**Hand-over after the customer visit: robot vacuum and mop**

The customer is a home-appliance chain. Its buyers live in flats with hard floors, rugs, pets and low furniture. They want a round robot vacuum cleaner that can also mop. Volume is 150,000 a year.

What they need:
- Passes under furniture with 90 mm of clearance.
- Turns on the spot in a 360 mm gap, with or without its mop. Soft bristles may touch.
- Weighs no more than 2.5 kg dry, without the mop.
- 6,000 Pa peak suction, 500 ml of dust, 200 ml of water.
- Runs 2.8 hours on a charge in quiet mode, and drives at 0.25 m/s or more.
- Sweeps at least 15 mm beyond its sides, for skirting boards.
- Nobody should have to cut long hair out of it.
- Mops for an hour on one filling. The mop comes off by hand.
- The dust is emptied with the robot standing on the floor and the mop still on.
- Keeps driving when a wheel dips 15 mm at a rug or sill, but stops when lifted.
- Does not fall down stairs. Sees walls and furniture across the front 140 degrees before touching them.
- Household appliance safety rules apply. Plastics that enclose the battery must be rated V-0.

It must use the customer's existing dock. This has two sprung contacts 70 mm apart, 39 mm behind the robot's foremost point, working 8 to 12 mm above the floor. It supplies 19 V at 0.6 A and sends a 38 kHz infrared beacon.

The maker is a typical small-appliance firm with a toolroom, plastics shop and assembly lines. Its regular suppliers cover castings, sheet metal, turned and headed parts, extrusions, blown and thermoformed plastics, springs, rubber, textiles, foams, electronics, motors and batteries.

**Design reasoning**

## What the robot has to carry and push

Full, the robot weighs 2.1 kg dry + 0.2 mop + 0.2 water + 0.15 dust = 2.65 kg, or 26 N. If two drive wheels carried it all, each would take 13 N. With a friction of 0.6, a tyre of 31 mm radius slips at 0.6 × 13 × 0.031 = 0.24 N·m. The drive must reach that.

A 360 mm turning gap, 90 mm of headroom and 500 ml of dust compete for the same space, so they settle the layout.

## Fitting everything into a low disc

| Choice | Taken | Alternative, and why it loses |
|---|---|---|
| Plan | Round, 281 mm across | Square front corners at the same width, turning about the middle: 2 × √(140.5² + 140.5²) = 397 mm to turn |
| Ranging | Laser looking through a slot in the nose | A turret about 20 mm high on a 78 mm body makes 98 mm |
| Pick-up | Two side brushes feeding a bare mouth | A roller lifts more from carpet, but winds up hair |
| Wheel motor | Ahead of the wheel, on its arm | In line with the wheel, motor and encoder take 36 mm on each side; the bin shrinks from 148 to about 76 mm wide, or 250 ml |
| Bin | Lifts out under a lid | A rear drawer is blocked by the mop |
| Water | Gravity through fine holes | A pump in the tank needs electrical contacts on a wet, removable part |

From nose to tail lie caster, battery, mouth, bin and fan. The wheels stand beside the bin, 184 mm apart and 19 mm behind the centre. The nose then sweeps 140.5 + 19 = 159.5 mm, a 319 mm circle. The crescent-shaped tank behind stays inside it.

## Getting dirt to the mouth

The brush axes are 177 mm apart and the bristles reach about 73 mm. They sweep 88.5 + 73 − 140.5 = 21 mm beyond each side. They leave 31 mm unswept in the middle, which the 58 mm mouth covers. Each gearmotor gives 0.03 N·m at 150 rpm, or 0.4 N at the bristle tips, and 0.08 N·m at its peak. Drag on rugs is to be tested. The brushes snap onto square shafts and pull off for cleaning.

Air rises from the mouth, passes a hanging flap into the bin, and leaves through a mesh and a pleated filter. The bin's front and rear walls lean 3.5 and 2 degrees, so it lifts off its gaskets instead of dragging along them. Inside it measures about 144 × 67 × 55 mm, less 29 ml for the filter: 500 ml.

The 48 mm impeller has a rim speed of 90 m/s at 36,000 rpm. With a pressure coefficient of 0.61, 0.61 × 1.2 × 90² gives about 6,000 Pa.

## Driving, dipping and being lifted

Each wheel has a 5,600 rpm motor and three spur stages: 40/12 × 54/12 × 50/12 = 62.5:1. That gives 90 rpm, or 0.29 m/s. The rated 0.12 N·m pushes with 3.9 N at each tyre. The 0.45 N·m peak exceeds the 0.24 N·m at which the tyre slips.

At that peak the last gear's teeth carry 0.45 / 0.015 = 30 N. On a 4.6 mm face of module 0.6, with a form factor of about 0.35, this is 31 MPa. Normal running gives 8 MPa.

The motor and gear case form an arm that swings 20 degrees and lets the wheel drop 22.7 mm. A 6.5 N spring, 35.5 mm above the pivot, presses the tyre down with 6.5 × 35.5 / 65.2 = 3.5 N. The empty robot puts an estimated 5.5 N on each arm, so on flat floors the arms rest on their upper stops and the ride height stays constant. A finger on the arm presses a switch only in about the last 2 mm of drop. Rug edges therefore do not stop the robot.

The axle runs in two bronze bushes. The nearer one is centred 1 mm from the middle of the tyre, so the wheel's weight hardly bends the axle.

## Seeing edges and furniture

Three sensors look down, one at the nose and one ahead of each wheel. The nose sensor is 32 mm ahead of the caster's contact point, or 22 mm just after reversing, before the caster has swung round. Stopping from 0.29 m/s at 4 m/s² takes 11 mm, plus 15 mm for a 50 ms reaction. Those 26 mm overrun the 22 mm, so after reversing the controller holds the speed to 0.2 m/s for the first 50 mm, ten times the caster's trail, to let it swing round; stopping then takes 5 + 10 = 15 mm.

No sensor looks down behind. The controller therefore backs up only along the track just driven, and for at most three quarters of the length that the wheel encoders counted: after 200 mm forwards it backs up 150 mm, which leaves 50 mm for slip. Lifting the robot, which the drop switches report, wipes the count. With no such track it turns on the spot. Only out of the dock may it back up without one, and for 300 mm at most. With the mop on, its tail then stands 140.5 + 160.5 + 300 = 601 mm from where its nose was, so the instructions keep the dock at least a metre from any stairs.

Nine infrared sensors at 20.5 degree steps look out through a dark band. Two receivers follow the dock's beacon.

## Wetting the cloth

Three 1 mm holes feed felt wicks with an estimated 2.5 ml a minute from a full tank: 200 / 2.5 = 80 minutes. Two porous plugs let air in. The tank hangs on two magnetic pegs, and two pads on it bear on the chassis, so the robot's weight presses the cloth.

## Pieces, materials and processes

At 150,000 a year, moulds and dies pay for themselves. Most moulded walls lean 0.6 degrees. Where mould halves shut on each other along the pull, the faces lean 3.5 degrees.

| Pieces | Material | Process and what it asks |
|---|---|---|
| Chassis, battery hatch | PC-ABS V0 | Injection moulding; they enclose the battery |
| Top shell, lid, panel, frame, button | ABS | Injection moulding, polished outside |
| Sensor band; ranger window | PC; acrylic | Injection moulding, passing infrared |
| Hoods, arms, gear covers, ducts, inlet plate, sensor carrier, filter holder, bin, tank | ABS | Injection moulding, with slides where cross holes or openings need them |
| Inlet flap; light guide | PP; clear PC | Injection moulding |
| Gears | Acetal and PA6 in alternating stages | Injection moulding, gates clear of bearing faces |
| Wheel hub; tyre | PA6; TPE | Injection moulding; the tyre stretches over keys |
| Brush hub | TPU | Moulded over nylon tufts |
| Caster cup; roller | Acetal; PA6 | Injection moulding; the axle snaps in |
| Axle, caster stem | Steel C10C | Cold heading, stepped from one end |
| Axle bushes | Sintered bronze | Pressed, sintered, oil-filled |
| Charging pads | Brass, nickel plated | Stamping, constant 0.4 mm |
| Springs, bin handle | Stainless 304 | Coiled or bent wire |
| Lip; filler plug | Natural rubber; silicone | Compression moulding |
| Gaskets, pads, wicks, cloth | Foam, felt, fabric | Die cutting from sheet |

The two circuit boards are FR4, and the magnets' keepers are stamped from steel. Motors, blower, battery, sensors, filter, magnets and screws are bought.

## Power and leads

Four 18650 cells hold 14.4 × 2.6 = 37.4 Wh. At an estimated average of 13 W in quiet mode this lasts 2.88 hours. The charger gives 0.53 A, so a charge takes about five hours plus the final taper.

The main board lies above the battery, with sockets round its edge so that leads stay short. Plugs that fit each other's sockets share one pin-out, so a plug in the wrong socket cannot reverse a supply. The wheel leads have slack at the arms, and a loop lets the pack be lifted out before it is unplugged.

## Building and servicing it

The wheel modules are built first. The hub is pressed on while the gear case is open, with the axle's head on an anvil. The case is then closed, the hood pinned on and the spring hooked in from above.

The chassis takes inlet, caster, brush drives, wheel modules, ducts, fan, nose, sensors and board, the inlet and the caster cup from below and the rest from above. The top shell closes it with six screws from below. Battery, hatch, brushes and tank follow. The bin drops in under the open lid at any time.

The user removes bin, filter, brushes, caster roller and tank without tools. The battery needs two screws.

## Against the brief

| Target | Verdict |
|---|---|
| 90 mm headroom | Met: 79 mm at the lid's raised edge |
| Turns in 360 mm | Met: 319 mm, with or without the mop |
| 2.5 kg | To be weighed; estimated at 2.1 kg |
| 6,000 Pa | About 6,000 Pa by calculation at the fan, with nothing in hand; to be tested at the mouth |
| 500 ml dust | 500 ml of space, with nothing in hand; how full it gets in use is to be tested |
| 200 ml water | To be tested by filling, with the valve in place |
| 2.8 h quiet | To be tested with the new front sensors and the valve fitted: 2.88 h by calculation with a new pack, a margin of only 3 % on an estimated power, or 37.4 / 2.8 − 13 = 0.36 W, which these parts could use up |
| 0.25 m/s | Met: 0.29 m/s, but 0.2 m/s for the first 50 mm after reversing |
| 15 mm beyond the sides | Met without the mop: 21 mm; with it on, 88.5 + 73.5 − 147 = 15 mm past the cloth, counted to the outermost tips of the fanned bristles, with nothing in hand; to be tested |
| No hair to cut out | No roller; hair at brush shafts and caster to be tested |
| One hour of mopping; off by hand | The hour to be tested, estimated at 80 min; removal by hand met, on magnetic pegs |
| Emptying with the mop on | Met: the bin lifts out of the top |
| 15 mm dip, stop when lifted | Travel met, about 21 mm before the switch is touched; grip in the dip to be tested. Stopping when lifted to be tested too: the hanging arm presses the plunger 0.9 mm of its 1.2 mm travel, and the switch must trip within that |
| Stairs | To be tested: forwards; just after reversing, where the limited speed stops it in 15 of the 22 mm; and in reverse, where no sensor looks down and it relies on the track just driven. Missed in reverse after the wheels have spun in place, as against a thin leg: 50 mm driven and 150 mm spun count as 200 mm, so it backs up 150 mm, 100 mm beyond its track; before release the controller must tell spinning from driving |
| Front 140 degrees | Met for walls, with sensors over 164 degrees; missed for thin legs, as the beams are 84 mm apart at 100 mm range: sensors with overlapping fields must replace the nine before release, their angle and price to be worked out |
| Dock | Met: 20 × 15 mm pads on 70 mm centres, 10.1 mm up and 140.5 − 101.5 = 39 mm behind the nose |
| Safety rules, V-0 | V-0 material met; the appliance to be tested |

Water keeps running when the robot stands, so the tank must then come off; left on, it makes a puddle to slip on. The mop must not be sold without a valve that shuts the feed whenever the robot stands, worked by a magnet inside the chassis so that the tank needs no contacts. Room for both is still to be found. The model does not yet include these two changes: it still has the nine front sensors, and lacks the valve and its magnet.

Three more weak spots stay open. A bare mouth cleans deep carpet less well than a roller; the customer has yet to be asked whether it will do for the buyers' rugs. The gear cases have only a close joint against dust; they must be run in dust and hair before release, and get a seal if any enters. There is no bumper to catch what the sensors miss; unless the new front sensors prove to leave no gaps, the nose must get one with switches.

design.py (build123d, millimetres) builds the pieces and their assembly, and ends with product, the parts list, where each made piece names the folder of its shop programs. Part 1 of 4:

FILE: design.py
"""Its nose points to -y; its left side is +x."""
import math
from functools import cache

from build123d import *


ADD, CUT, KEEP = Mode.ADD, Mode.SUBTRACT, Mode.INTERSECT
SIDES = (1, -1)


def pair(*spots):
    """Each spot and its mirror image on the other side of the robot."""
    return [(side * x, y) for x, y in spots for side in SIDES]


def polar(radius, angle, centre=(0, 0)):
    return (centre[0] + radius * math.cos(math.radians(angle)), centre[1] + radius * math.sin(math.radians(angle)))


def ahead(radius, bearing):
    """A spot at a bearing from the nose, positive to the left."""
    return polar(radius, bearing - 90)


# Mouldings
SKIN, WALL, THIN, DRAFT, GAP = 2.5, 2, 1.6, 0.6, 0.2
SHUT_OFF = 3.5  # the lean of faces on which the halves of a mould shut
BLEND, RIB_BLEND = THIN / 2, 0.5  # inside corners between walls, and at the roots of ribs
# Tapping screws ST2.2 and ST2.9: pilot, clearance hole, boss
SMALL, LARGE = (1.7, 2.4, 4.6), (2.3, 3.2, 5.8)

# Body
HEIGHT, DECK_Z, SPLIT_Z, FLOOR_Z = 78, 74, 23, 10
INNER_Z, PAN_Z = FLOOR_Z + WALL, FLOOR_Z + SKIN
FLAT_R, RIM_R, BEVEL_Z = 117, 137.3, 20.5
SHELL_R, SHELL_TOP_R, CREST_Z, CREST_R = 138.3, 137.4, 77, 131
SKIRT_Z, SKIRT_END_Y = 69.7, -0.7  # the rear wall's ends lean forward from here, and run in behind the front frame
CASE_SCREWS = pair((59, -105), (126.3, 1), (92.5, 78.5))
CASE_WELL_D, TOWER_Z = 8, 60
VENT_BEARINGS, VENT_Z, VENT_W, VENT_H = (35.5, -35.5), 46, 84, 30  # bearings from the tail
VENT_PITCH, VENT_ROW, VENT_D, VENT_SINK = 4.4, 3.6, 2, 0.4
VENT_DRAW = 45  # the holes of the two fields run at right angles, along the slides

# Nose
FRAME_R, FRAME_Z, FRAME_END_Y, FRAME_PLAY = 140.5, (19, 73.3), -2, 0.5
BAND_R, BAND_TOP_R, BAND_TOP_Z, BAND_SPAN = 138, 137.5, 69.5, 88
BAND_VIEW_Z, BAND_VIEW_SPAN = (25.5, 68.3), 86
TAB_Z, TAB_TOP_W, TAB_LOW_W = 48, 62, 36
SLOT_W, SLOT_H, SLOT_Z = 30.5, 8, 63
WINDOW_TOP_Z = SKIRT_Z - 0.7  # the ranger window ends behind the frame, and leaves room for the stub of its gate
BAND_GATE, FRAME_FLARE = (7, 1.6), (6.5, 1.4)  # width and height of the band's gate; length and depth of the flare inside the frame's ends
BAND_SCREWS = [ahead(128.5, b) for b in (-83, -16, 16, 83)]

# Top
TOP_R = 124.5
SEAM_Y, SEAM_END_Y, SEAM_GAP, SEAM_BENDS = -60, -42, 0.3, ((58, 60), (94, 35))  # bends: x and radius
BUTTON, BUTTON_D, DISH_D, BUTTON_Z = (0, -95.5), 20.4, 29, 77.1
BUTTON_PLAY, KEY_TRAVEL, RING_R, RING_T = 0.3, 0.3, (6, 10.5), 4.5
BUTTON_TRAVEL = BUTTON_PLAY + KEY_TRAVEL
RIPPLE_R, RIPPLES, RIPPLE_SINK, RIPPLE_DEPTH, RIPPLE_SPAN = (82, 112), 3, 0.1, 0.3, 65
LIFT_W, LIFT_L, LIFT_H = 32, 12.5, 1
HINGE_Y, HINGE_Z, HINGE_X, HINGE_W, TRUNNION_D, TRUNNION_L, LID_OPEN = -66, 73.8, 29, 30, 3.2, 3.3, 95
NECK_R, NECK_T, NECK_PLAY, HEEL_W, HEEL_T = 7.7, 3.5, 0.4, 4, 3.2  # gooseneck of the lid's hinge
LID_MAGNET, LID_MAGNET_Z, MAGNET_D, MAGNET_T, KEEPER_D, KEEPER_T = (0, 112), 70.6, 8, 3, 10, 1.2
PANEL_SCREWS, PANEL_BOSS_Z = pair((92, -60), (55.5, -70), (30, -108)), 70
KEY_SCREWS, KEY_BOARD_Z, KEY_BOARD_T = pair((17.5, BUTTON[1])), 65.2, 1.2
KEY_TOP_Z = KEY_BOARD_Z + KEY_BOARD_T

# Underside
CASTER, CASTER_D, CASTER_ROOF_Z = (0, -102.5), 42, 30
STEM_TOP_Z, STEM_PLAY, STEM_GRIP, SWIVEL_COLLAR_D = 48, 0.3, 9.2, 4.2  # a long bearing and a small collar let the caster swivel freely
ROLLER_R, ROLLER_L, TRAIL = 8.5, 18, 5
PADS, PAD_W, PAD_L, PAD_T, PAD_Z = pair((35, -101.5)), 20, 15, 0.4, 10.1
PAD_FOOT_Z, PAD_SCREW_Y, PAD_END_Y = 20, 12.5, 16
PAD_SCREWS = [(x, y + s * PAD_SCREW_Y) for x, y in PADS for s in SIDES]
PAD_FIELD = (49.5, -113, -89.5)
HATCH_X, HATCH_Y, HATCH_SCREWS, TONGUE_X, TONGUE_W = 45.5, (-80, -31.5), pair((36.5, -35.5)), 33, 10
BAY_X, BAY_Y, BAY_Z, TONGUE_SEAT_Y, TONGUE_SLOT_Z = 41, (-79.2, -40.6), 50.4, -80.4, 15
MOUTH_X, MOUTH_Y, MOUTH_WALL, CHIMNEY_Z = 29, (-37, -20.5), 1.7, 28
LIP_KNEE, LIP_END, LIP_T, LIP_Z = (29.5, MOUTH_Y[1]), (51, -33), 1.2, 2.5
PLATE_TIP, PLATE_HEEL = (66, -31.5), (31, -10.5)
PLATE_GATE, GATE_POCKET = (10, -14), (3, 0.7)  # the inlet plate's gate; diameter and depth of the chassis's pocket over it
PLATE_SCREWS = [(0, -15.3), *pair((29.5, -15.3), (54, -28.5))]
CLIFF_BEARINGS, CLIFF_R, CLIFF_L, CLIFF_W, CLIFF_LEDGE_Z, CLIFF_Z = (0, 71, -71), 130, 27, 6.4, 21.5, 26
CLIFF_MOUTH_L, CLIFF_MOUTH_R, CLIFF_MOUTH_Z = 29, (124.5, 133.5), 19.4
CLIFF_ARM_W, CLIFF_ARM_T, CLIFF_SLIT = 5, 0.8, 0.9  # the sensor's two snap arms, and the slit beside and behind each
LABEL_X, LABEL_Y, LABEL_SINK = 50, (12, 53), 0.3
PEGS, PEG_SOCKET_D, PEG_Z = pair((78, 80.5)), 11, 24

# Side brushes, as fitted for work
BRUSHES, BRUSH_DISH_R, BRUSH_POCKET_R, BRUSH_ROOF_Z = pair((88.5, -65)), 25, 14.3, 18.8
BRUSH_R, BRUSH_HUB_R, BRUSH_ARM_Z, BRUSH_DROOP, BRUSH_POSE = 74, 13.3, 11.2, 10.5, (35, 145)
BRUSH_SLEEVE_R, TUFT_ROOT_R, TUFT_D, TUFT_LIFT, BRUSH_SQUARE, BRUSH_BARB_Z = 23, 15, 2.6, 3, 6, 11.6
BRUSH_BOX_Z, BRUSH_EAR_Z, BRUSH_MOTOR_X, BRUSH_BOX_ANGLES = 20.6, 24, 24, (215, -35)
BRUSH_CAN_D, BRUSH_CAN_L, BRUSH_TAG_Z = 32, 19.5, 52.6  # size 500 can
BRUSH_EARS = [(12, 17.5), (12, -17.5), (45.5, 0)]
BRUSH_SCREWS = [polar(math.hypot(u, v), a + math.degrees(math.atan2(v, u)), c) for c, a in zip(BRUSHES, BRUSH_BOX_ANGLES) for u, v in BRUSH_EARS]

# Wheel modules: pairs of numbers are (y, z)
TYRE_R, TYRE_W, TRACK, TREAD_BLOCKS, TREAD_DEPTH, HUB_R = 31, 17, 184, 22, 1.7, 26.5
SIPES, SIPE_W, SIPE_DEPTH, HUB_DOME = 2, 0.8, 0.3, 1.6
AXLE = (19, TYRE_R)
WELL_X, WELL_Y = (79.6, 104, 115.8), (-15, 38.2, 54.3)
PIVOT, DROP = (-46.2, 25), 20
TRAIN_ANGLE = 168  # from the axle to the motor
PINION_TEETH, SHIFT, STAGES = 12, 0.25, ((0.5, 40), (0.5, 54), (0.6, 50))  # module and wheel's teeth; 62.5 : 1
SPANS = [m * (PINION_TEETH + z) / 2 for m, z in STAGES]
SHAFT_2, SHAFT_1, MOTOR = (polar(sum(SPANS[k:]), TRAIN_ANGLE, AXLE) for k in (2, 1, 0))
CASE_ROOMS = ((MOTOR, 12.1), (SHAFT_1, 11.3), (SHAFT_2, 14.8), (AXLE, 16.4))
COVER_SCREWS = [polar(t, TRAIN_ANGLE - 90, polar(s, TRAIN_ANGLE, AXLE)) for s, t in ((10, 16.6), (10, -16.6), (40.5, 13.6))]
MOTOR_D, MOTOR_L = 24.4, 30.8  # size 370 can, M3 holes 17 apart
MOTOR_SCREWS = [polar(8.5, TRAIN_ANGLE + a, MOTOR) for a in (90, -90)]
PLATE_X, ROOM_X, JOINT_X, ROOM_END_X, COVER_X = 101.5, 103.3, 109.5, 112.5, 114.3
GEAR_X, GEAR_L, INNER_LAYER = ROOM_X + 0.1, 8.8, 5.4
# The compound gears bear on a boss of the case, which holds the gate on the hub's face 0.7 off the floor
THRUST_D, THRUST_H, COMPOUND_HUB_R, GEAR_GATE_R = 4, (0.6, 0.4), 3.6, 3
HUB_X, HUB_SEAT, BUSH_L, BUSH_D, AXLE_D = 82.3, 9, 3, 8, 5
BUSH_X = HUB_X + HUB_SEAT + GAP
GUARD_R, LUG_X = 33.8, 83.7
SPRING_X, SPRING_Y, SPRING_Z, SPRING_D, SPRING_WIRE = 109.6, (-29, 36), 60.5, 7, 0.7  # its loops bear at SPRING_Y
SPRING_L = SPRING_Y[1] - SPRING_Y[0]
HOOK_T, HOOK_H, HORN_L, HOOK_GAP = 2.2, 4.8, 3, 1.4
STOP_Y, STOP_Z, STOP_X, FINGER_T = -22, 59, (97.4, 101), 3  # where the arm's finger stands when the wheel hangs
HOOD_Z, HOOD_ROOF_Z, HOOD_FRONT_Y = 21, 66, -42.7
HOOD_SCREWS = [(73, -46.5), (111, 46.5), (92, 61), (110.4, -47.2)]  # the head of the last one shuts the pivot pin in
HOOD_CREST_Z, CABLE_LANE = 70.8, (88.4, 98.6)
SWITCH_HOLES, SWITCH_T, SWITCH_REACH, SWITCH_TRAVEL, SWITCH_PUSH = pair((3.25, 0)), 5.8, 6.2, 1.2, 0.9  # subminiature switch, holes 6.5 apart
DROP_SWITCH, SWITCH_Z = (88.5, STOP_Y - SWITCH_PUSH + SWITCH_REACH), 61.5
SWITCH_SCREWS = [(DROP_SWITCH[0] + x, DROP_SWITCH[1]) for x, _ in SWITCH_HOLES]

# Bin of 500 ml, and air path
BIN_WELL_X, BIN_WELL_Y, BIN_WELL_Z = 74.8, (-7.6, 70.3), 15.5
BIN_X, BIN_Y, BIN_TOP_Z, BIN_COVER_T = 73.8, (-4.8, 67.5), 69.5, 1.5
BIN_KNEE_Z, BIN_SLOPES = 62, (3.5, 2)  # below the knee, front and rear wall form a wedge that lifts off the gaskets
INLET_X, INLET_Z = 28, (33, 51)
INLET_MID_Z = sum(INLET_Z) / 2
RISER_X, RISER_Z, RISER_SCREWS = 39, 30, pair((35.5, -24))
FLAP_AXIS, FLAP_X, FLAP_PIN_D, FLAP_THROAT = (-1.2, 54), 30, 2.4, 2.1
FILTER_X, FILTER_Z, FILTER_DEPTH = 45.5, (21.5, 58), 10.3
FILTER_MID_Z, FILTER_H = sum(FILTER_Z) / 2, FILTER_Z[1] - FILTER_Z[0]
DUCT_Y, DUCT_Z, DUCT_R, DUCT_SCREWS = (69.5, 74.1), (19.5, 33), 24, pair((30.5, 92))  # y: before its flange, and the floor of its tray
GASKET_T, GASKET_W, GASKET_SQUEEZE, SEAL_T = 4, 6, 1.1, 3
NOTCH_Z = INLET_Z[1] + GASKET_W + 1.5, FILTER_Z[1] + GASKET_W - 1  # the tops of the well's notches for riser and fan duct
DECK_RIBS = (18, 40, 62)  # x of the ribs behind the well
BACKER_T, BACKER_W, BACKER_L, BACKER_LEAD = 1.5, 2.8, 4, (1, 2)  # ribs behind the two flanges: section, length below the notch, lead-in
LATCH_X, LATCH_Z = 60, 61
BAIL_AXIS, BAIL_X, BAIL_L, BAIL_D, BAIL_BEND = (31, 72.6), 49, 28, 2, 3
FAN, FAN_Z, FAN_R, FAN_H, FAN_ANGLE, FAN_EYE_D = (0, 105), 35, 28.5, 19, 15, 28
FAN_EARS, FAN_EAR_R, FAN_EAR_Z = (25, 155), 33.5, 0.4
FAN_SCREWS = [polar(FAN_EAR_R, FAN_ANGLE + a, FAN) for a in FAN_EARS]
SPOUT_L, SPOUT_W, IMPELLER_R, FAN_RPM = 32, 18.5, 24, 36000
FOAM_R, FOAM_T, FOAM_H, FOAM_SPAN = 135.6, 4, 32, 37

# Boards, battery and sensors
BOARD_Z, BOARD_T = 57, 1.6
BOARD_X, BOARD_Y = 54, (-115, -44)
BOARD_CORNERS = [(BOARD_X, BOARD_Y[1]), (-BOARD_X, BOARD_Y[1]), (-BOARD_X, -98), (-42, BOARD_Y[0]), (42, BOARD_Y[0]), (BOARD_X, -98)]
BOARD_SCREWS = pair((24, -49), (13, -111))
# Sockets of the main board: the middle of each mouth, and its edge
SOCKETS = {f"{side} {name}": ((s * BOARD_X, y), side) for s, side in zip(SIDES, ("left", "right"))
           for name, y in (("drop", -50.5), ("wheel", -61), ("brush", -71.5), ("cliff", -80), ("eyes", -91))}
SOCKETS |= {name: ((x, BOARD_Y[1]), "rear") for name, x in (("fan", -39), ("mop", -9), ("button", 6))}
SOCKETS |= {name: ((x, BOARD_Y[0]), "front") for name, x in (("front cliff", -34), ("ranger", -23), ("beacons", 23), ("pads", 34))}
PLUG_Z = BOARD_Z + BOARD_T + 2.2
CELL_D, PACK_L, PACK_AT = 18.5, 70, (-5, sum(BAY_Y) / 2, INNER_Z)  # four sleeved 18650 cells
# Molex Micro-Fit 3.0, three ways, upright: it hangs under the main board, in the battery bay
PACK_SOCKET, PACK_PINS, PACK_PEGS, PACK_SOCKET_H, PACK_MATED_H = (37.3, -52), [(0, -3), (0, 0), (0, 3)], [(1.96, -6), (1.96, 6)], 9.9, 17.6
CARRIER_R, CARRIER_Z, CARRIER_SPAN = (127.4, 134.9), 33, 86.5
EYE_BEARINGS, EYE_R, EYE_W, EYE_T, EYE_RECESS = [20.5 * k for k in range(-4, 5)], 131.2, 16, 4.8, 2.5
EYE_CORES = {"left": (5, 6, 7, 8), "right": (4, 3, 2, 1, 0)}  # the sensors whose signals each socket takes, from its front end
BEACON_BEARINGS, BEACON_W = (10.25, -10.25), 7
CARRIER_SCREWS = [ahead(131.8, b) for b in (-51.25, -30.75, 30.75, 51.25)]
RANGER_SCREWS, RANGER_Z = pair((17.5, -124)), 57
MOP_SENSOR = (-67, 83)

# Water tank of 200 ml, as clipped on for mopping
TANK_R, TANK_IN_R, TANK_NOSE_R, TANK_END, TANK_WALL = 160.5, 139, 104, (141, 61), 2.2
TANK_BASE_Z, TANK_Z, TANK_TOP_Z, HUMP_Z, HUMP_X = 2.4, 4.3, 28, 42, 46
FILLER, FILLER_D, PLUG_R, PLUG_X, PLUG_T, PLUG_SINK, NAIL_W = (0, 149), 11, (141.5, 156.5), 21, 2, 1.2, 7
TANK_VENTS, TANK_VENT_D, VENT_PLUG_D, VENT_PLUG_T = pair((82, 127)), 1.2, 3, 1.5
TANK_PADS, TANK_PAD_R = (-20, 20), (128, 135)  # bearings from the tail
# Three holes meter 2.5 ml a minute into the wicks from a full tank
WICKS, WICK_D, WICK_T, METER_D = [polar(135, 90 + a) for a in (-40, 0, 40)], 6, 2, 1
TAPE_BEARINGS, TAPE_R, TAPE_L, TAPE_W, TAPE_T = (-51, -20, 20, 51), 135, 24, 16, 0.5
CLOTH_T, CLOTH_NOTCH = 3, (38, 6)  # the tank's sole squeezes it by 0.6 all over


# ---------------------------------------------------------------- sketches and features

def outline(*corners):
    """A polygon; a third number rounds that corner."""
    with BuildSketch() as sketch:
        Polygon(*[c[:2] for c in corners], align=None)
        for c in corners:
            if len(c) > 2 and c[2]:
                fillet(sketch.vertices().sort_by_distance((c[0], c[1], 0))[0], c[2])
    return sketch.sketch


def rect(x0, x1, y0, y1, radius=0, grow=0):
    (x0, x1), (y0, y1), r = sorted((x0, x1)), sorted((y0, y1)), radius and radius + grow
    return outline((x0 - grow, y0 - grow, r), (x1 + grow, y0 - grow, r), (x1 + grow, y1 + grow, r), (x0 - grow, y1 + grow, r))


def symmetric(*corners):
    """A polygon from its corners on the +x side."""
    return outline(*corners, *[(-c[0], *c[1:]) for c in reversed(corners)])


def disc(spot, d):
    with BuildSketch() as sketch:
        with Locations(spot):
            Circle(d / 2)
    return sketch.sketch


def slot(a, b, width):
    with BuildSketch() as sketch:
        SlotCenterPoint(((a[0] + b[0]) / 2, (a[1] + b[1]) / 2), b, width)
    return sketch.sketch


def grown(sketch, by):
    return Face(sketch.face().outer_wire().offset_2d(by)) if by else sketch


def facing(bearing, radius=0):
    """The place at a bearing from the nose, turned so that -y points outward."""
    return Rot(0, 0, bearing) * Pos(0, -radius)


def feature(solids, mode):
    """Adds, cuts or intersects in the piece that is being built; without a mode it only gives the solid."""
    if mode is not None:
        add(solids, mode=mode)
    return solids[0] if len(solids) == 1 else solids


def prism(sketches, start, end, mode=ADD, draft=DRAFT, on=Plane.XY):
    """Extrudes along the plane's normal from start to end, narrowing by the draft."""
    solids = []
    for sketch in sketches if isinstance(sketches, list) else [sketches]:
        for face in sketch.faces():
            solid = Solid.extrude(face, (0, 0, abs(end - start)))
            if draft:
                solid = solid.draft([f for f in solid.faces() if abs(f.normal_at().Z) < 0.5], Plane.XY, draft)
            solids.append(on.offset(start).location * (solid if end > start else solid.mirror(Plane.XY)))
    return feature(solids, mode)


def pins(spots, start, end, d, mode=ADD, draft=DRAFT, on=Plane.XY):
    """Round bosses or holes that are d across at the end, and wider by the draft at the start."""
    length, solids = abs(end - start), []
    for x, y in spots:
        seat = Plane(on.from_local_coords((x, y, start)), x_dir=on.x_dir, z_dir=on.z_dir * (1 if end > start else -1))
        root = d / 2 + length * math.tan(math.radians(draft))
        solids.append(Solid.make_cone(root, d / 2, length, seat) if draft else Solid.make_cylinder(d / 2, length, seat))
    return feature(solids, mode)


def holes(spots, start, end, d, on=Plane.XY):
    pins(spots, start, end, d, CUT, 0, on)


def pilots(spots, start, end, d):
    """Pilot holes for tapping screws: straight where the thread cuts, and with draft beyond."""
    grip = start + math.copysign(min(abs(end - start), 8), end - start)
    holes(spots, start, grip, d)
    if abs(end - grip) > 0.5:
        pins(spots, grip, end, d - 2 * lean(abs(end - grip)), CUT)


def turned(corners, mode=ADD, at=((0, 0),), middle=180, span=180):
    """Revolves an (r, z) profile about z at each spot, by span to each side of the middle angle."""
    solid = Solid.revolve((Plane.XZ * outline(*corners)).face(), 2 * span, Axis.Z)
    return feature([Pos(*spot) * Rot(0, 0, middle - span) * solid for spot in at], mode)


def seen_from_front(sketches, y0, y1, mode=ADD, draft=0):
    """Extrudes (x, z) sketches from y0 to y1."""
    return prism(sketches, -y0, -y1, mode, draft, Plane.XZ)


def seen_from_side(sketches, x0, x1, mode=ADD, draft=0):
    """Extrudes (y, z) sketches from x0 to x1."""
    return prism(sketches, x0, x1, mode, draft, Plane.YZ)


def rounded(solid, way, radius, mode=None):
    """Rounds the rim of the face that lies furthest along a way: the floor of a pocket, or the top of a dome."""
    return feature([solid.fillet(radius, solid.faces().sort_by(Axis((0, 0, 0), way))[-1].edges())], mode)


def foot(solid, plane, radius):
    """What rises of a solid above a plane, with a blend round its root."""
    box = plane.to_local_coords(solid).bounding_box()
    corner = box.min - Vector(5, 5, 5)
    slab = Solid.make_box(box.size.X + 10, box.size.Y + 10, -corner.Z, Plane(plane.from_local_coords(corner), plane.x_dir, plane.z_dir))
    whole = (slab + solid).solid()
    root = [edge for face in whole.faces().filter_by(plane) if abs(plane.to_local_coords(face.center()).Z) < 1e-3 for wire in face.inner_wires() for edge in wire.edges()]
    return (whole.fillet(radius, root) - slab).solid()


def blended(solids, plane, radius=BLEND):
    """Adds walls, bosses or ribs that rise from a plane face of the piece, each with a blend at its root."""
    add([foot(solid, plane, radius) for solid in (solids if isinstance(solids, list) else [solids])])


def bevel_z(radius):
    return FLOOR_Z + (radius - FLAT_R) * (BEVEL_Z - FLOOR_Z) / (RIM_R - FLAT_R)


def band_r(z):
    return BAND_R + (BAND_TOP_R - BAND_R) * (z - SPLIT_Z) / (BAND_TOP_Z - SPLIT_Z)


def lean(height, angle=DRAFT):
    return height * math.tan(math.radians(angle))


def raised(spot):
    """Where a spot of the hanging suspension arm lies when the wheel is up."""
    u, v = spot[0] - PIVOT[0], spot[1] - PIVOT[1]
    return polar(math.hypot(u, v), math.degrees(math.atan2(v, u)) + DROP, PIVOT)


def both(sketch):
    return [sketch, sketch.mirror(Plane.YZ)]


# ---------------------------------------------------------------- chassis and underside

def hatch_plan(grow=0):
    x, (front, rear), notch_x, notch_y = HATCH_X + grow, HATCH_Y, MOUTH_X + MOUTH_WALL + GAP - grow, MOUTH_Y[0] - MOUTH_WALL - GAP + grow
    return symmetric((x, front - grow, 3), (x, rear + grow, 2), (notch_x, rear + grow), (notch_x, notch_y, 4))


def plate_plan(grow=0):
    tip_x, tip_y = PLATE_TIP
    return grown(symmetric(LIP_KNEE, LIP_END, (tip_x, LIP_END[1], 1.5), (tip_x, tip_y + 1.5, 1.5), (*PLATE_HEEL, 6)), grow)


def lip_plan(width, grow=0):
    """The lip's front line and a strip of that width behind it."""
    slope = math.degrees(math.atan2(LIP_END[1] - LIP_KNEE[1], LIP_END[0] - LIP_KNEE[0]))
    knee = polar(width / math.cos(math.radians(slope / 2)), 90 + slope / 2, LIP_KNEE)
    return grown(symmetric(LIP_KNEE, LIP_END, polar(width, 90 + slope, LIP_END), knee), grow)


def well_plan(front, grow=0, nose=0):
    """The left wheel well: wide at the gear case, narrow behind it."""
    (inner, narrow, outer), (_, step, rear) = WELL_X, WELL_Y
    r = 0.8 + grow
    return outline((inner - grow, front, r), (outer + grow, front, nose or r), (outer + grow, step + grow, r), (narrow + grow, step + grow, 1 if grow else 3), (narrow + grow, rear + grow, r), (inner - grow, rear + grow, r))


def hood_plan(wall=0):
    return well_plan(HOOD_FRONT_Y - wall, 0.3 + wall, 4.2 + wall)


def cliff_plan(grow=0):
    return slot(((CLIFF_W - CLIFF_L) / 2, 0), ((CLIFF_L - CLIFF_W) / 2, 0), CLIFF_W + 2 * grow)


def cliff_mouths(grow=0):
    """The wider openings of the two side pockets."""
    return [facing(b) * rect(-CLIFF_MOUTH_L / 2, CLIFF_MOUTH_L / 2, -CLIFF_MOUTH_R[1], -CLIFF_MOUTH_R[0], 1, grow) for b in CLIFF_BEARINGS[1:]]


def bay_room(mode=None):
    return rounded(prism(rect(-BAY_X, BAY_X, *BAY_Y, 1.5), FLOOR_Z, BAY_Z, None), (0, 0, 1), BLEND, mode)


def tongue_plans(front, rear, grow):
    return both(rect(TONGUE_X - TONGUE_W / 2 - 0.4, TONGUE_X + TONGUE_W / 2 + 0.4, front, rear, grow=grow))


def tongue_slots(mode=None):
    """Ways through the bay's front wall for the hatch's tongues."""
    return prism(tongue_plans(TONGUE_SEAT_Y, BAY_Y[0] + 1, lean(TONGUE_SLOT_Z - FLOOR_Z, SHUT_OFF)), FLOOR_Z, TONGUE_SLOT_Z, mode, SHUT_OFF)


@cache
def make_chassis():
    root, backing, up = INNER_Z - 1, INNER_Z + 2.2, (0, 0, 1)
    floor, on_backing = Plane.XY.offset(PAN_Z), Plane.XY.offset(backing)
    hood_screws = pair(*HOOD_SCREWS)
    cliffs = [facing(b, CLIFF_R) for b in CLIFF_BEARINGS]
    pad_plan = [rect(x - PAD_W / 2, x + PAD_W / 2, y - PAD_L / 2, y + PAD_L / 2, grow=GAP) for x, y in PADS]
    with BuildPart() as chassis:
        # Pan, and the lip that locates the rear wall
        turned([(0, FLOOR_Z), (RIM_R - 0.1, FLOOR_Z), (RIM_R, SPLIT_Z), (RIM_R - 2.6, SPLIT_Z), (RIM_R - 2.7, SPLIT_Z - 1), (FLAT_R - 0.6, PAN_Z, WALL), (0, PAN_Z)])
        turned([(RIM_R - 3, SPLIT_Z - 1.5), (RIM_R - 1.85, SPLIT_Z - 1.5), (RIM_R - 2.05, SPLIT_Z + 2.5), (RIM_R - 2.9, SPLIT_Z + 2.5)], middle=90, span=86)
        # Curbs of the wheel wells
        curb = prism(hood_plan(THIN + 0.1), root, HOOD_Z, None) - prism(hood_plan(), HOOD_Z, root, None)
        add([curb, curb.mirror(Plane.YZ)])
        pan = faces().filter_by(lambda face: face.normal_at().Z > 0.5 and face.bounding_box().min.Z < HOOD_Z - 1)
        sides = faces().filter_by(lambda face: abs(face.normal_at().Z) < 0.5 and abs(face.bounding_box().max.Z - HOOD_Z) < 0.1)
        rims = sides.edges()
        fillet([edge for edge in pan.edges() if edge in rims], BLEND)
        # Screw towers
        towers = pins(CASE_SCREWS[::2], root, TOWER_Z, CASE_WELL_D + 2.2, None)
        add(towers + [tower.mirror(Plane.YZ) for tower in towers])
        low = edges().filter_by_position(Axis.Z, FLOOR_Z, SPLIT_Z)
        fillet([edge for edge in low for spot in CASE_SCREWS if math.dist(spot, tuple(edge @ 0.5)[:2]) < CASE_WELL_D - 1], BLEND)
        # Backing of the hatch, the inlet plate and the brush dishes
        prism([rect(-HATCH_X, HATCH_X, *HATCH_Y, 3, WALL), plate_plan(WALL), rect(-HATCH_X, HATCH_X, HATCH_Y[1], LIP_KNEE[1] - 2)], root, backing, draft=0)
        turned([(0, root), (BRUSH_DISH_R + 2, root), (BRUSH_DISH_R - 5.5, 14.5), (0, 14.5)], at=BRUSHES)
        # Battery bay, suction chimney, caster socket and brush pockets
        blended(rounded(prism(rect(-BAY_X, BAY_X, *BAY_Y, 1.5, 1.8), root, BAY_Z + 1.9, None), up, WALL), on_backing)
        blended(prism(rect(-MOUTH_X - MOUTH_WALL, MOUTH_X + MOUTH_WALL, BAY_Y[1], MOUTH_Y[1] + MOUTH_WALL), root, CHIMNEY_Z, None), on_backing)
        blended(rounded(pins([CASTER], root, CASTER_ROOF_Z + WALL, CASTER_D + 3.4, None), up, BLEND + WALL), floor)
        prism([rect(-9, 9, BAY_Y[0] - 4.5, BAY_Y[0] - 1), rect(-8, 8, -CLIFF_R + 3.8, -CLIFF_R + 8)], root, CLIFF_Z)
        pins([CASTER], CASTER_ROOF_Z, STEM_TOP_Z, 7)
        pins(BRUSHES, root, BRUSH_BOX_Z, 2 * (BRUSH_POCKET_R + THIN))
        # Cliff pockets and tank sockets
        prism([place * cliff_plan(1.4) for place in cliffs], root, CLIFF_Z)
        prism(cliff_mouths(1.5), root, HOOD_Z)
        pins(PEGS, root, PEG_Z + KEEPER_T + THIN, PEG_SOCKET_D + 3)
        # Bosses: spots, foot, top, screw, depth of the pilot hole
        stout = (*SMALL[:2], LARGE[2])
        upward = [(hood_screws, root, HOOD_Z, SMALL, 7), (BRUSH_SCREWS, root, BRUSH_EAR_Z, SMALL, 6.5), (PAD_SCREWS, root, PAD_FOOT_Z, SMALL, 6.8),
                  (BAND_SCREWS, root, SPLIT_Z, SMALL, 5.2), (CARRIER_SCREWS, root, CARRIER_Z, SMALL, 13), (RISER_SCREWS, root, RISER_Z, SMALL, 15),
                  (DUCT_SCREWS, root, DUCT_Z[0], SMALL, 7.5), (FAN_SCREWS, root, FAN_Z + FAN_EAR_Z, LARGE, 0),
                  (BOARD_SCREWS[:2], BAY_Z + 1, BOARD_Z, stout, 5.6), (BOARD_SCREWS[2:], CASTER_ROOF_Z + 1, BOARD_Z, stout, 15.5)]
        for spots, base, top, screw, _ in upward:
            pins(spots, base, top, screw[2])
        pins(PLATE_SCREWS + HATCH_SCREWS, root, 21.5, LARGE[2])
        prism([rect(x - 1, x + 1, MOUTH_Y[1] + 1, y) for x, y in PLATE_SCREWS[:3]] + [rect(x - 2, x + 2, BAY_Y[1] + 1, y) for x, y in HATCH_SCREWS], root, 21)
        prism([rect(x - 1.8, x + 1.8, y, HOOD_FRONT_Y - 1) for x, y in hood_screws[-2:]], root, HOOD_Z)
        prism(Pos(*MOP_SENSOR) * rect(-1.2, 1.2, -4, 4), root, 20)
        # Ribs of the rear floor
        prism([rect(x - 0.7, x + 0.7, 77, math.sqrt(132 ** 2 - x ** 2)) for x in (-58, -42, -14, 14, 42, 58)], root, 18.5)
        prism([rect(-x, x, y - 0.7, y + 0.7) for x, y in ((58, 77.7), (88, 100))], root, 18.5)
        # Ribs of the front floor, and a curb under the bin well
        prism(both(rect(48.3, 49.7, -118, -10.5)) + both(rect(BAY_X + 1, 76, -52.7, -51.3)) + both(rect(-76, -34, -11.2, -9.8)), root, 22)
        prism(rect(-BIN_WELL_X, BIN_WELL_X, *BIN_WELL_Y, 6, 1.8) - rect(-BIN_WELL_X, BIN_WELL_X, *BIN_WELL_Y, 6, -0.3), root, BIN_WELL_Z - 0.3, draft=0)
        for spots, _, top, screw, depth in upward:
            for spot in spots:
                pilots([spot], top, top - depth if depth else max(INNER_Z, bevel_z(math.hypot(*spot)) + WALL), screw[0])
        # From below: bevel, recesses and pockets
        turned([(FLAT_R, FLOOR_Z), (RIM_R + 2, bevel_z(RIM_R + 2)), (RIM_R + 2, FLOOR_Z - 1), (FLAT_R, FLOOR_Z - 1)], CUT)
        turned([(0, FLOOR_Z - 1), (BRUSH_DISH_R + 2.4, FLOOR_Z - 1), (BRUSH_DISH_R - 6, 12.5, 8), (0, 12.5)], CUT, BRUSHES)
        turned([(BRUSH_POCKET_R - 1, 15.5), (BRUSH_POCKET_R + THIN, 15.5), (BRUSH_POCKET_R + 1.2, 11.9), (BRUSH_POCKET_R - 1, 11.9)], at=BRUSHES)
        turned([(6.6, FLOOR_Z), (BRUSH_POCKET_R + 0.1, FLOOR_Z), (BRUSH_POCKET_R, BRUSH_ROOF_Z, BLEND), (6.5, BRUSH_ROOF_Z, BLEND), (6.4, 15), (4.6, 15), (4.5, BRUSH_BOX_Z), (0, BRUSH_BOX_Z), (0, FLOOR_Z)], CUT, BRUSHES)
        prism(rect(-PAD_FIELD[0], PAD_FIELD[0], *PAD_FIELD[1:], 1), FLOOR_Z, FLOOR_Z + 0.5, CUT, 0)
        prism(rect(-LABEL_X, LABEL_X, *LABEL_Y, 2.5), FLOOR_Z, FLOOR_Z + LABEL_SINK, CUT, 0)
        prism(pad_plan + both(well_plan(WELL_Y[0])), FLOOR_Z, HOOD_Z, CUT, 0)
        rounded(pins([CASTER], FLOOR_Z, CASTER_ROOF_Z, CASTER_D - 0.4, None), up, BLEND, CUT)
        pins([CASTER], STEM_TOP_Z, CASTER_ROOF_Z, 3.2, CUT)
        pins(BOARD_SCREWS[2:], CASTER_ROOF_Z, BOARD_Z - 18, 2.9, CUT)
        prism([hatch_plan(GAP), plate_plan(GAP)], FLOOR_Z, INNER_Z, CUT, 0)
        prism(lip_plan(LIP_T + 1.8, GAP), FLOOR_Z, INNER_Z + 0.85, CUT, 0)
        holes(PLATE_SCREWS + HATCH_SCREWS, INNER_Z, 20.2, LARGE[0])
        pins([PLATE_GATE], INNER_Z, INNER_Z + GATE_POCKET[1], GATE_POCKET[0], CUT, 10)
        bay_room(CUT)
        prism(Pos(*PACK_SOCKET) * rect(-6.3, 2.9, -7, 7, 0.5), BAY_Z - 0.1, BAY_Z + 2, CUT, 0)
        tongue_slots(CUT)
        # The tongues' ledges lie open from above, through a groove in the bay's wall
        prism(tongue_plans(HATCH_Y[0] - 4.5, TONGUE_SEAT_Y + 0.05, lean(BAY_Z + WALL - TONGUE_SLOT_Z)), BAY_Z + WALL, INNER_Z - 0.1, CUT)
        # Mouth, with a raised edge at its front and ends
        mouth_edge = symmetric((MOUTH_X + MOUTH_WALL - 0.3, MOUTH_Y[0] - MOUTH_WALL + 0.3, 4.2), (MOUTH_X + MOUTH_WALL - 0.3, MOUTH_Y[1] - 1.2))
        prism(mouth_edge, FLOOR_Z, FLOOR_Z - 1.4, draft=0)
        prism(symmetric((MOUTH_X, MOUTH_Y[0], 3), (MOUTH_X, MOUTH_Y[1])), FLOOR_Z - 1.4, CHIMNEY_Z, CUT)
        prism([place * cliff_plan() for place in cliffs], FLOOR_Z, CLIFF_LEDGE_Z, CUT)
        prism(cliff_mouths(), FLOOR_Z, CLIFF_MOUTH_Z, CUT)
        prism([place * cliff_plan(-0.65) for place in cliffs], CLIFF_LEDGE_Z, CLIFF_Z, CUT)
        pins(CASE_SCREWS, FLOOR_Z, TOWER_Z - WALL, CASE_WELL_D - 1, CUT)
        holes(CASE_SCREWS, TOWER_Z - WALL, TOWER_Z, LARGE[1])
        pins(PEGS, FLOOR_Z, PEG_Z + KEEPER_T, PEG_SOCKET_D - 0.3, CUT)
    return chassis.part


def countersinks(spots):
    """For ISO 7050 ST2.9 heads, flush with the underside."""
    turned([(0, FLOOR_Z), (2.85, FLOOR_Z), (2.85, FLOOR_Z + 0.3), (1.55, FLOOR_Z + 1.6), (1.55, INNER_Z), (0, INNER_Z)], CUT, spots)


@cache
def make_hatch():
    with BuildPart() as hatch:
        prism(hatch_plan(), FLOOR_Z, INNER_Z, draft=0)
        prism([rect(s * (TONGUE_X - TONGUE_W / 2), s * (TONGUE_X + TONGUE_W / 2), HATCH_Y[0] - 2.6, HATCH_Y[0] + 3) for s in SIDES], INNER_Z, INNER_Z + 1.4, draft=0)
        # A rib keeps the pack off its lead
        rib_x = PACK_AT[0] + PACK_L / 2 + GAP
        prism(rect(rib_x, rib_x + 1.4, BAY_Y[0] + 8, BAY_Y[1] - 4), INNER_Z, INNER_Z + 7)
        countersinks(HATCH_SCREWS)
    return hatch.part


@cache
def make_inlet_plate():
    with BuildPart() as plate:
        prism(plate_plan(), FLOOR_Z, INNER_Z, draft=0)
        prism(Pos(0, -0.05) * lip_plan(LIP_T, 0.1), FLOOR_Z, INNER_Z, CUT, 0)
        countersinks(PLATE_SCREWS)
    return plate.part


@cache
def make_inlet_lip():
    with BuildPart() as lip:
        prism(lip_plan(LIP_T), LIP_Z, INNER_Z, draft=0)
        prism(lip_plan(LIP_T + 1.8), INNER_Z, INNER_Z + 1, draft=0)
    return lip.part


PAD_BEND_R, PAD_LEAD = 0.4, (6, -PAD_SCREW_Y, 1.5)  # the hole for the soldered lead: x, y and diameter


@cache
def make_charging_pad():
    """A hat section: its crown shows underneath, and its feet are screwed down inside."""
    t, r, half, rise = PAD_T, PAD_BEND_R, PAD_L / 2, PAD_FOOT_Z - PAD_Z
    section = symmetric((half, 0, r + t), (half, rise, r), (PAD_END_Y, rise), (PAD_END_Y, rise + t), (half - t, rise + t, r + t), (half - t, t, r))
    with BuildPart() as pad:
        seen_from_side(section, -PAD_W / 2, PAD_W / 2)
        holes([(0, s * PAD_SCREW_Y) for s in SIDES], rise, rise + t, SMALL[1])
        holes([PAD_LEAD[:2]], rise, rise + t, PAD_LEAD[2])
    return pad.part


# ---------------------------------------------------------------- top shell, panel and lid

def bin_well_room(mode=None):
    return prism(rect(-BIN_WELL_X, BIN_WELL_X, *BIN_WELL_Y, 6), DECK_Z, BIN_WELL_Z, mode)


def vent_plane(bearing):
    """Looks out along the holes of a vent field; its origin is on the robot's axis."""
    way = polar(1, 90 - math.copysign(VENT_DRAW, bearing))
    return Plane((0, 0, VENT_Z), x_dir=(-way[1], way[0], 0), z_dir=(*way, 0))


def along_wall(bearing, run):
    """Where a spot of the wall, so far round from a field's middle, lies in the field's plane."""
    return SHELL_R * math.sin(run / SHELL_R + math.radians(math.copysign(VENT_DRAW, bearing) - bearing))


def vent_spots(bearing):
    spots = [((k + row % 2 / 2) * VENT_PITCH, row * VENT_ROW) for row in range(-3, 4) for k in range(-9, 9)]
    return [(along_wall(bearing, u), v) for u, v in spots if abs(u) < VENT_W / 2 - 3.5 - 2.5 * (abs(v) > 2.5 * VENT_ROW)]


def vent_field(bearing, mode=None):
    """The shallow recess round a field of holes."""
    field = prism(rect(*[along_wall(bearing, s * VENT_W / 2) for s in SIDES], -VENT_H / 2, VENT_H / 2, 8), 110, 240, None, 0, vent_plane(bearing))
    wall = turned([(0, SPLIT_Z), (SHELL_R - VENT_SINK, SPLIT_Z), (SHELL_TOP_R - VENT_SINK, CREST_Z), (0, CREST_Z)], None)
    return feature(list((field - wall).solids()), mode)


def vent_holes(bearing, mode=None):
    return pins(vent_spots(bearing), 116, 141, VENT_D, mode, 0, vent_plane(bearing))


def band_opening(mode=None):
    far, low = 2 * SHELL_R, SPLIT_Z - 1
    return seen_from_side(outline((-far, low), (SKIRT_END_Y, low), (SKIRT_END_Y - lean(SKIRT_Z - low, SHUT_OFF), SKIRT_Z), (-far, SKIRT_Z)), -far, far, mode)


def well_notches(mode=None):
    """The ways through the bin well for the riser and the fan duct. Their sides lean, and so do their faces toward the well."""
    low, notches = BIN_WELL_Z - 1, []
    for half, top, y, way in zip((RISER_X + 0.5, FILTER_X + GASKET_W), NOTCH_Z, BIN_WELL_Y, SIDES):
        spread, face, back = lean(top - low, SHUT_OFF), y + way * (lean(DECK_Z - top) + 0.05), y - way * 4
        notches.append(Solid.make_loft([(Pos(0, 0, z) * rect(-half - out, half + out, back, face + way * out)).wire() for z, out in ((low, spread), (top, 0))], ruled=True))
    return feature(notches, mode)


def flange_backers(mode=None):
    """Ribs of the well that reach behind the top edges of the riser's and the fan duct's flanges, and take the gaskets' thrust."""
    (lead_y, lead_z), ribs = BACKER_LEAD, []
    for face, top, wall, way, spots in zip((INLET_FACE, OUTLET_FACE), NOTCH_Z, BIN_WELL_Y, (-1, 1), (DECK_RIBS[:1], DECK_RIBS[:2])):
        y, tip = face.offset(-THIN).intersect(Axis((0, 0, top), (0, 1, 0))).Y, top - BACKER_L
        plans = [plan for x in spots for plan in both(rect(x - BACKER_T / 2, x + BACKER_T / 2, wall + way, y + way * BACKER_W))]
        room = outline((wall, top), (y, top), (y + way * lean(BACKER_L - lead_z), tip + lead_z), (y + way * lead_y, tip), (wall, tip))
        ribs += [rib - seen_from_side(room, -BIN_X, BIN_X, None) for rib in prism(plans, DECK_Z - SKIN + 0.5, tip, None)]
    return feature(ribs, mode)


def hinge_troughs(wall, mode=None):
    """The closed pockets that the goosenecks swing in, with their wall or without; a step at each outer end stops the heel."""
    r, inner, outer = NECK_R + NECK_T + NECK_PLAY + wall, HINGE_X - HINGE_W / 2 - 0.4 - wall, HINGE_X + HINGE_W / 2 + 0.4 + wall
    step_y = HINGE_Y + HEEL_T - lean(HINGE_W - HEEL_W) + lean(NECK_R + NECK_T) + wall
    front, rear = HINGE_Y - r - 1, HINGE_Y + r + 1
    plan = outline((inner, front), (outer, front), (outer, step_y), (outer - HEEL_W, step_y), (outer - HEEL_W, rear), (inner, rear))
    drum = pins([(HINGE_Y, DECK_Z)], 0, 2 * HINGE_X, 2 * (r + DECK_Z - HINGE_Z), None, 0, Plane.YZ)
    trough = (prism(plan, DECK_Z, HINGE_Z - r - 1, None) & drum).solid()
    return feature([trough, trough.mirror(Plane.YZ)], mode)

@cache
def plain_shell():
    """The top shell before its vents."""
    under, toe = DECK_Z - SKIN, TOP_R + 2
    ceiling = -Plane.XY.offset(under)
    with BuildPart() as shell:
        # Deck, raised rim and wall; in front the wall stops above the band
        turned([(0, DECK_Z), (toe, DECK_Z, 4), (CREST_R, CREST_Z, 3), (SHELL_TOP_R, CREST_Z, 5), (SHELL_R, SPLIT_Z), (SHELL_R - SKIN, SPLIT_Z),
                (SHELL_TOP_R - SKIN, CREST_Z - SKIN, 2.5), (CREST_R + 0.7, CREST_Z - SKIN, 0.8), (toe + 0.7, under, 4), (0, under)], middle=90)
        band_opening(CUT)
        # Bin well, notched for the riser and the fan duct
        blended(prism(rect(-BIN_WELL_X, BIN_WELL_X, *BIN_WELL_Y, 6, 2.3), under + 1, BIN_WELL_Z, None), ceiling, SKIN / 2)
        bin_well_room(CUT)
        well_notches(CUT)
        flange_backers(ADD)
        # Bosses for the chassis, the button board and the panel
        pins(CASE_SCREWS, DECK_Z - 0.3, TOWER_Z, LARGE[2])
        pilots(CASE_SCREWS, TOWER_Z, under, LARGE[0])
        pins(KEY_SCREWS, under + 1, KEY_TOP_Z, SMALL[2])
        holes(KEY_SCREWS, KEY_TOP_Z, under + 0.75, SMALL[0])
        pins(PANEL_SCREWS, under + 1, PANEL_BOSS_Z - THIN, SMALL[2] + 3.6)
        pins(PANEL_SCREWS, DECK_Z, PANEL_BOSS_Z, SMALL[2] + 0.4, CUT)
        holes(PANEL_SCREWS, PANEL_BOSS_Z, PANEL_BOSS_Z - THIN, SMALL[1])
        # A curb keeps spilt water out of the button's hole
        pins([BUTTON], DECK_Z, DECK_Z + 1.2, BUTTON_D + 6.4, draft=0)
        holes([BUTTON], under, DECK_Z + 1.2, BUTTON_D + 3.6)
        blended(hinge_troughs(THIN), ceiling)
        # Saddles of the lid's trunnions
        seat = HINGE_W / 2 + TRUNNION_L + 0.3
        prism([rect(s * HINGE_X - seat - 1.5, s * HINGE_X + seat + 1.5, HINGE_Y - 3.6, HINGE_Y + 3.6) for s in SIDES], under + 1, HINGE_Z - 3.6, draft=0)
        for s in SIDES:
            seen_from_side(slot((HINGE_Y, HINGE_Z), (HINGE_Y, DECK_Z + 2), TRUNNION_D + 0.3), s * HINGE_X - seat, s * HINGE_X + seat, CUT)
        hinge_troughs(0, CUT)
        # Ribs under the deck
        ribs = [rect(x - 0.6, x + 0.6, BIN_WELL_Y[1] + 1, math.sqrt(TOP_R ** 2 - x ** 2)) for rib in DECK_RIBS for x in (rib, -rib)]
        ribs += [rect(-x, x, y - 0.6, y + 0.6) for x, y in ((84, 92), (54, 112), (74, -22), (74, -36), (74, HINGE_Y + 17))] + both(rect(HINGE_X + seat + 1.2, 96, -80.6, -79.4))
        for x, y in ((HINGE_X - seat - 1.2, HINGE_Y - 3), (HINGE_X + seat + 1.2, -80.6), (62, -80)):
            ribs += both(rect(x - 0.6, x + 0.6, y, BIN_WELL_Y[0] - 1))
        prism(ribs, under + 0.5, under - 4)
        # Seat of the lid's magnet
        pins([LID_MAGNET], under + 1, LID_MAGNET_Z - THIN, MAGNET_D + 3.3)
        holes([LID_MAGNET], DECK_Z, LID_MAGNET_Z, MAGNET_D + 0.2)
        # Finger hollow under the lid's raised edge
        prism(slot((-LIFT_W / 3, TOP_R - 2), (LIFT_W / 3, TOP_R - 2), 5), DECK_Z + 0.5, DECK_Z - 0.6, CUT, 30)
    return shell.part


@cache
def make_top_shell():
    with BuildPart() as shell:
        add(plain_shell())
        for bearing in VENT_BEARINGS:
            vent_field(bearing, CUT)
            vent_holes(bearing, CUT)
    return shell.part


def behind_seam(shift):
    (x0, r0), (x1, r1) = SEAM_BENDS
    return symmetric((x0, SEAM_Y + shift, r0), (x1, SEAM_END_Y + shift, r1), (140, SEAM_END_Y + shift), (140, 140))


def top_disc(thickness):
    """The top that panel and lid share. A sunk ring holds three ripples on each side, which run out toward nose and tail."""
    under, (inner, outer), ring = HEIGHT - thickness, RIPPLE_R, HEIGHT - RIPPLE_SINK
    turned([(0, HEIGHT), (inner, HEIGHT), (inner + 0.1, ring), (outer - 0.1, ring), (outer, HEIGHT),
            (TOP_R - 0.1, HEIGHT, 1), (TOP_R, DECK_Z), (TOP_R - THIN, DECK_Z), (TOP_R - THIN - 0.1, under), (0, under)])
    pitch = (outer - inner) / RIPPLES
    hollow_r = (pitch - 0.6) ** 2 / (8 * RIPPLE_DEPTH)
    for k in range(RIPPLES):
        r = inner + (k + 0.5) * pitch
        tilt = math.degrees(RIPPLE_DEPTH / (r * (1 - math.cos(math.radians(RIPPLE_SPAN)))))
        with BuildSketch(Plane.XZ, mode=Mode.PRIVATE) as section:
            with Locations((r, hollow_r)):
                Circle(hollow_r)
            add(rect(r - pitch, r + pitch, -1, 2), mode=KEEP)
        ripple = Rot(0, 0, -90) * Solid.revolve(section.sketch.face(), 180, Axis.Z)
        ripple = Pos(r, 0, ring - RIPPLE_DEPTH) * Rot(0, tilt, 0) * Pos(-r, 0) * ripple
        add([ripple, Rot(0, 0, 180) * ripple], mode=CUT)


def round_seam_ends(way):
    """Rounds the two corners where the seam meets the rim: the lid's behind it (1), or the panel's before it (-1)."""
    r = 1.4
    y = SEAM_END_Y + way * (SEAM_GAP + r)
    x = math.sqrt((TOP_R - r) ** 2 - y ** 2)
    corner = outline((x, y), (x, y - way * 3), (x + 5, y - way * 3), (x * 1.04, y * 1.04)) - disc((x, y), 2 * r)
    prism(both(corner), DECK_Z - 1, HEIGHT + 1, CUT, 0)


@cache
def make_front_panel():
    under, hole_r = HEIGHT - WALL, BUTTON_D / 2 + GAP
    with BuildPart() as panel:
        top_disc(WALL)
        prism(behind_seam(-SEAM_GAP), DECK_Z - 1, HEIGHT + 1, CUT, 0)
        round_seam_ends(-1)
        pins([BUTTON], under, under - 0.6, DISH_D - 1, draft=45)
        turned([(0, DECK_Z), (hole_r, DECK_Z), (hole_r, BUTTON_Z - 0.3), (DISH_D / 2, HEIGHT, 6), (DISH_D / 2 + 2, HEIGHT), (DISH_D / 2 + 2, HEIGHT + 1), (0, HEIGHT + 1)], CUT, [BUTTON])
        # Bosses, and ribs that keep the trunnions in their saddles
        pins(PANEL_SCREWS, under, PANEL_BOSS_Z, SMALL[2])
        holes(PANEL_SCREWS, PANEL_BOSS_Z, under, SMALL[0])
        prism([rect(s * HINGE_X + d - 0.6, s * HINGE_X + d + 0.6, HINGE_Y - 3, HINGE_Y + 3) for s in SIDES for d in (-HINGE_W / 2 - 2, HINGE_W / 2 + 2)], under, HINGE_Z + TRUNNION_D / 2 + GAP, draft=0)
    return panel.part


def neck_plans():
    """A gooseneck's half ring and its spoke. With the lid open the spoke points down, and its heel bears on the trough's step."""
    outer = NECK_R + NECK_T
    spoke = outline((-1.5, 0), (-0.9, -outer), (HEEL_T, -outer), (HEEL_T, -1.5), (1.1, 1.1), (-0.6, 1.4))
    sector = outline((0, 0), polar(20, -90 - LID_OPEN), (-20, -20), (20, -20), (20, 3.3), (0, 3.3))
    with BuildSketch() as ring:
        Circle(outer)
        Circle(NECK_R, mode=CUT)
        add(sector, mode=KEEP)
    return [Pos(HINGE_Y, HINGE_Z) * plan for plan in (ring.sketch, Rot(0, 0, -LID_OPEN) * (spoke & disc((0, 0), 2 * outer - 0.2)))]


LID_LAND_Z = HEIGHT - 0.5


def finger_gap(mode=None):
    """The arch under the lid's raised rear edge."""
    rise = HEIGHT + LIFT_H - SKIN - DECK_Z
    r = (LIFT_W - 4) ** 2 / (8 * rise) + rise / 2
    return seen_from_front(disc((0, DECK_Z + rise - r), 2 * r) & rect(-LIFT_W, LIFT_W, DECK_Z - 1, HEIGHT), TOP_R - 5, TOP_R + 2, mode)


def lid_undercut():
    return prism(behind_seam(SEAM_GAP), LID_LAND_Z, DECK_Z, None, 38)


@cache
def make_lid():
    ring, spoke = neck_plans()
    lift_r = LIFT_W ** 2 / (8 * LIFT_H)
    with BuildPart() as lid:
        top_disc(SKIN)
        # Its front edge is undercut, to swing clear of the panel
        feature([prism(behind_seam(SEAM_GAP), HEIGHT, LID_LAND_Z, None, 0) + lid_undercut()], KEEP)
        round_seam_ends(1)
        # Its rear edge is raised for a finger
        dome = Pos(0, TOP_R - LIFT_L + LIFT_W / 2, HEIGHT + LIFT_H - lift_r) * Rot(90, 0, 0) * Solid.make_sphere(lift_r)
        add(dome & pins([(0, 0)], HEIGHT - 0.5, HEIGHT + 2, 2 * TOP_R - 1.2, None))
        finger_gap(CUT)
        # Goosenecks and trunnions: they are good for 20 N at the open lid's edge, where 7 N tips the robot
        for s in SIDES:
            inner, outer = s * (HINGE_X - HINGE_W / 2), s * (HINGE_X + HINGE_W / 2)
            seen_from_side(ring, inner, outer - s * HEEL_W, draft=DRAFT)
            seen_from_side(spoke, inner, outer, draft=DRAFT)
            pins([(HINGE_Y, HINGE_Z)], inner, outer + s * TRUNNION_L, TRUNNION_D - 0.1, on=Plane.YZ)
            pins([(HINGE_Y, HINGE_Z)], inner, inner - s * TRUNNION_L, TRUNNION_D, draft=0, on=Plane.YZ)
        # A ring locates the magnet's keeper
        prism(disc(LID_MAGNET, KEEPER_D + 2.6) - disc(LID_MAGNET, KEEPER_D + 0.2), HEIGHT - SKIN, HEIGHT - SKIN - 0.8, draft=0)
        # Stiffening ribs, clear of the bin
        prism([rect(-85, 85, 77.4, 78.6), rect(-60, 60, 101.4, 102.6), rect(-85, 85, -20.6, -19.4), *both(rect(84.4, 85.6, -35, 78.6))], HEIGHT - SKIN, DECK_Z + 0.4, draft=0)
    return lid.part


@cache
def make_button():
    r, flange = BUTTON_D / 2, HEIGHT - WALL - 0.6
    with BuildPart() as button:
        turned([(0, BUTTON_Z), (r, BUTTON_Z, 0.4), (r, flange), (r + 1.3, flange), (r + 1.3, flange - 1.1), (r - 1.2, flange - 1.1), (r - 1.2, BUTTON_Z - 1.4),
                (3.7, BUTTON_Z - 1.4), (3.7, flange - 2.4), (2.5, flange - 2.4), (2.5, BUTTON_Z - 1.4), (0, BUTTON_Z - 1.4)])
    return button.part


PLUNGER_Z = KEY_TOP_Z + 3.5
GUIDE_Z = PLUNGER_Z + BUTTON_PLAY


@cache
def make_light_guide():
    """Carries the finger's push to the switch and the lamp's light to the cap."""
    top, face = BUTTON_Z - 1.4, GUIDE_Z + 1.5
    with BuildPart() as guide:
        turned([(0, GUIDE_Z), (RING_R[1], GUIDE_Z), (RING_R[1], face), (2.42, face, 0.5), (2.42, top), (1.2, top), (1.1, face), (0, face)])
    return guide.part


@cache
def make_button_ring():
    """Lifts the button clear of the switch, and keeps the lamp's light in."""
    with BuildPart() as ring:
        pins([(0, 0)], 0, RING_T, 2 * RING_R[1], draft=0)
        holes([(0, 0)], 0, RING_T, 2 * RING_R[0])
    return ring.part


@cache
def make_keeper():
    """The steel disc that a magnet holds on to."""
    with BuildPart() as keeper:
        pins([(0, 0)], 0, KEEPER_T, KEEPER_D, draft=0)
    return keeper.part


# ---------------------------------------------------------------- nose

def frame_room(beyond, mode=None):
    """It fits the band, and above the band it clears the top shell's skirt and leads it in. It runs on beyond the frame at both rims."""
    low, top, seat, bore = FRAME_Z[0] - 1, FRAME_Z[1], BAND_TOP_Z - 0.4, BAND_TOP_R + FRAME_PLAY
    sill, mouth = band_r(low) + 0.05, bore + 0.6
    return turned([(0, low - beyond), (sill, low - beyond), (sill, low), (band_r(seat) + 0.05, seat), (bore, BAND_TOP_Z + 0.1), (bore, top - 1.2), (mouth, top + 0.1),
                   (mouth, top + beyond), (0, top + beyond)], mode, middle=270)


def frame_flares(mode=None):
    """Inside its ends the frame opens out, to take the ends of the rear wall."""
    (length, depth), inner = FRAME_FLARE, BAND_TOP_R - 0.5
    flare = outline((inner - 2, FRAME_END_Y - length), (inner, FRAME_END_Y - length), (BAND_TOP_R + depth, FRAME_END_Y), (inner - 2, FRAME_END_Y))
    return prism(both(flare), 0, 2 * HEIGHT, mode, 0)


def slot_plan(grow=0):
    return rect(-SLOT_W / 2, SLOT_W / 2, SLOT_Z - SLOT_H / 2, SLOT_Z + SLOT_H / 2, 2, grow)


@cache
def make_front_frame():
    (low, high), (sill, head), inner, splay = FRAME_Z, BAND_VIEW_Z, FRAME_R - 4, 0.7
    with BuildPart() as frame:
        turned([(inner, low - splay), (FRAME_R, low, 0.8), (FRAME_R, high - 0.4, 0.8), (inner, high + 0.3)], middle=270, span=91)
        frame_room(1, CUT)
        frame_flares(CUT)
        prism(rect(-150, 150, FRAME_END_Y, 20), low - 2, high + 2, CUT, 0)
        # A pocket behind the sill takes the stub of the band's gate
        seen_from_front(rect(-BAND_GATE[0] / 2, BAND_GATE[0] / 2, SPLIT_Z, SPLIT_Z + BAND_GATE[1], 0.3, 0.5), 0.5 - BAND_R, -BAND_R - 0.7, CUT, 5)
        view = turned([(inner, sill + splay), (FRAME_R + 1, sill - 0.2), (FRAME_R + 1, head + 0.2), (inner, head - splay)], None, middle=270, span=BAND_VIEW_SPAN)
        tab = symmetric((TAB_LOW_W / 2, TAB_Z, 9), (TAB_TOP_W / 2, head - 0.9, 12), (TAB_TOP_W, head + 1.5), (TAB_TOP_W, high + 2))
        feature([view - seen_from_front(tab, -120, -150, None, 1)], CUT)
        seen_from_front(slot_plan(0.1), -FRAME_R - 1, -inner + 4, CUT, 2)
    return frame.part


def window_plan(grow=0):
    half = SLOT_W / 2 + 3 + grow
    return symmetric((half, SLOT_Z - SLOT_H / 2 - 2.5 - grow), (half + 0.3, WINDOW_TOP_Z + 10 * grow))
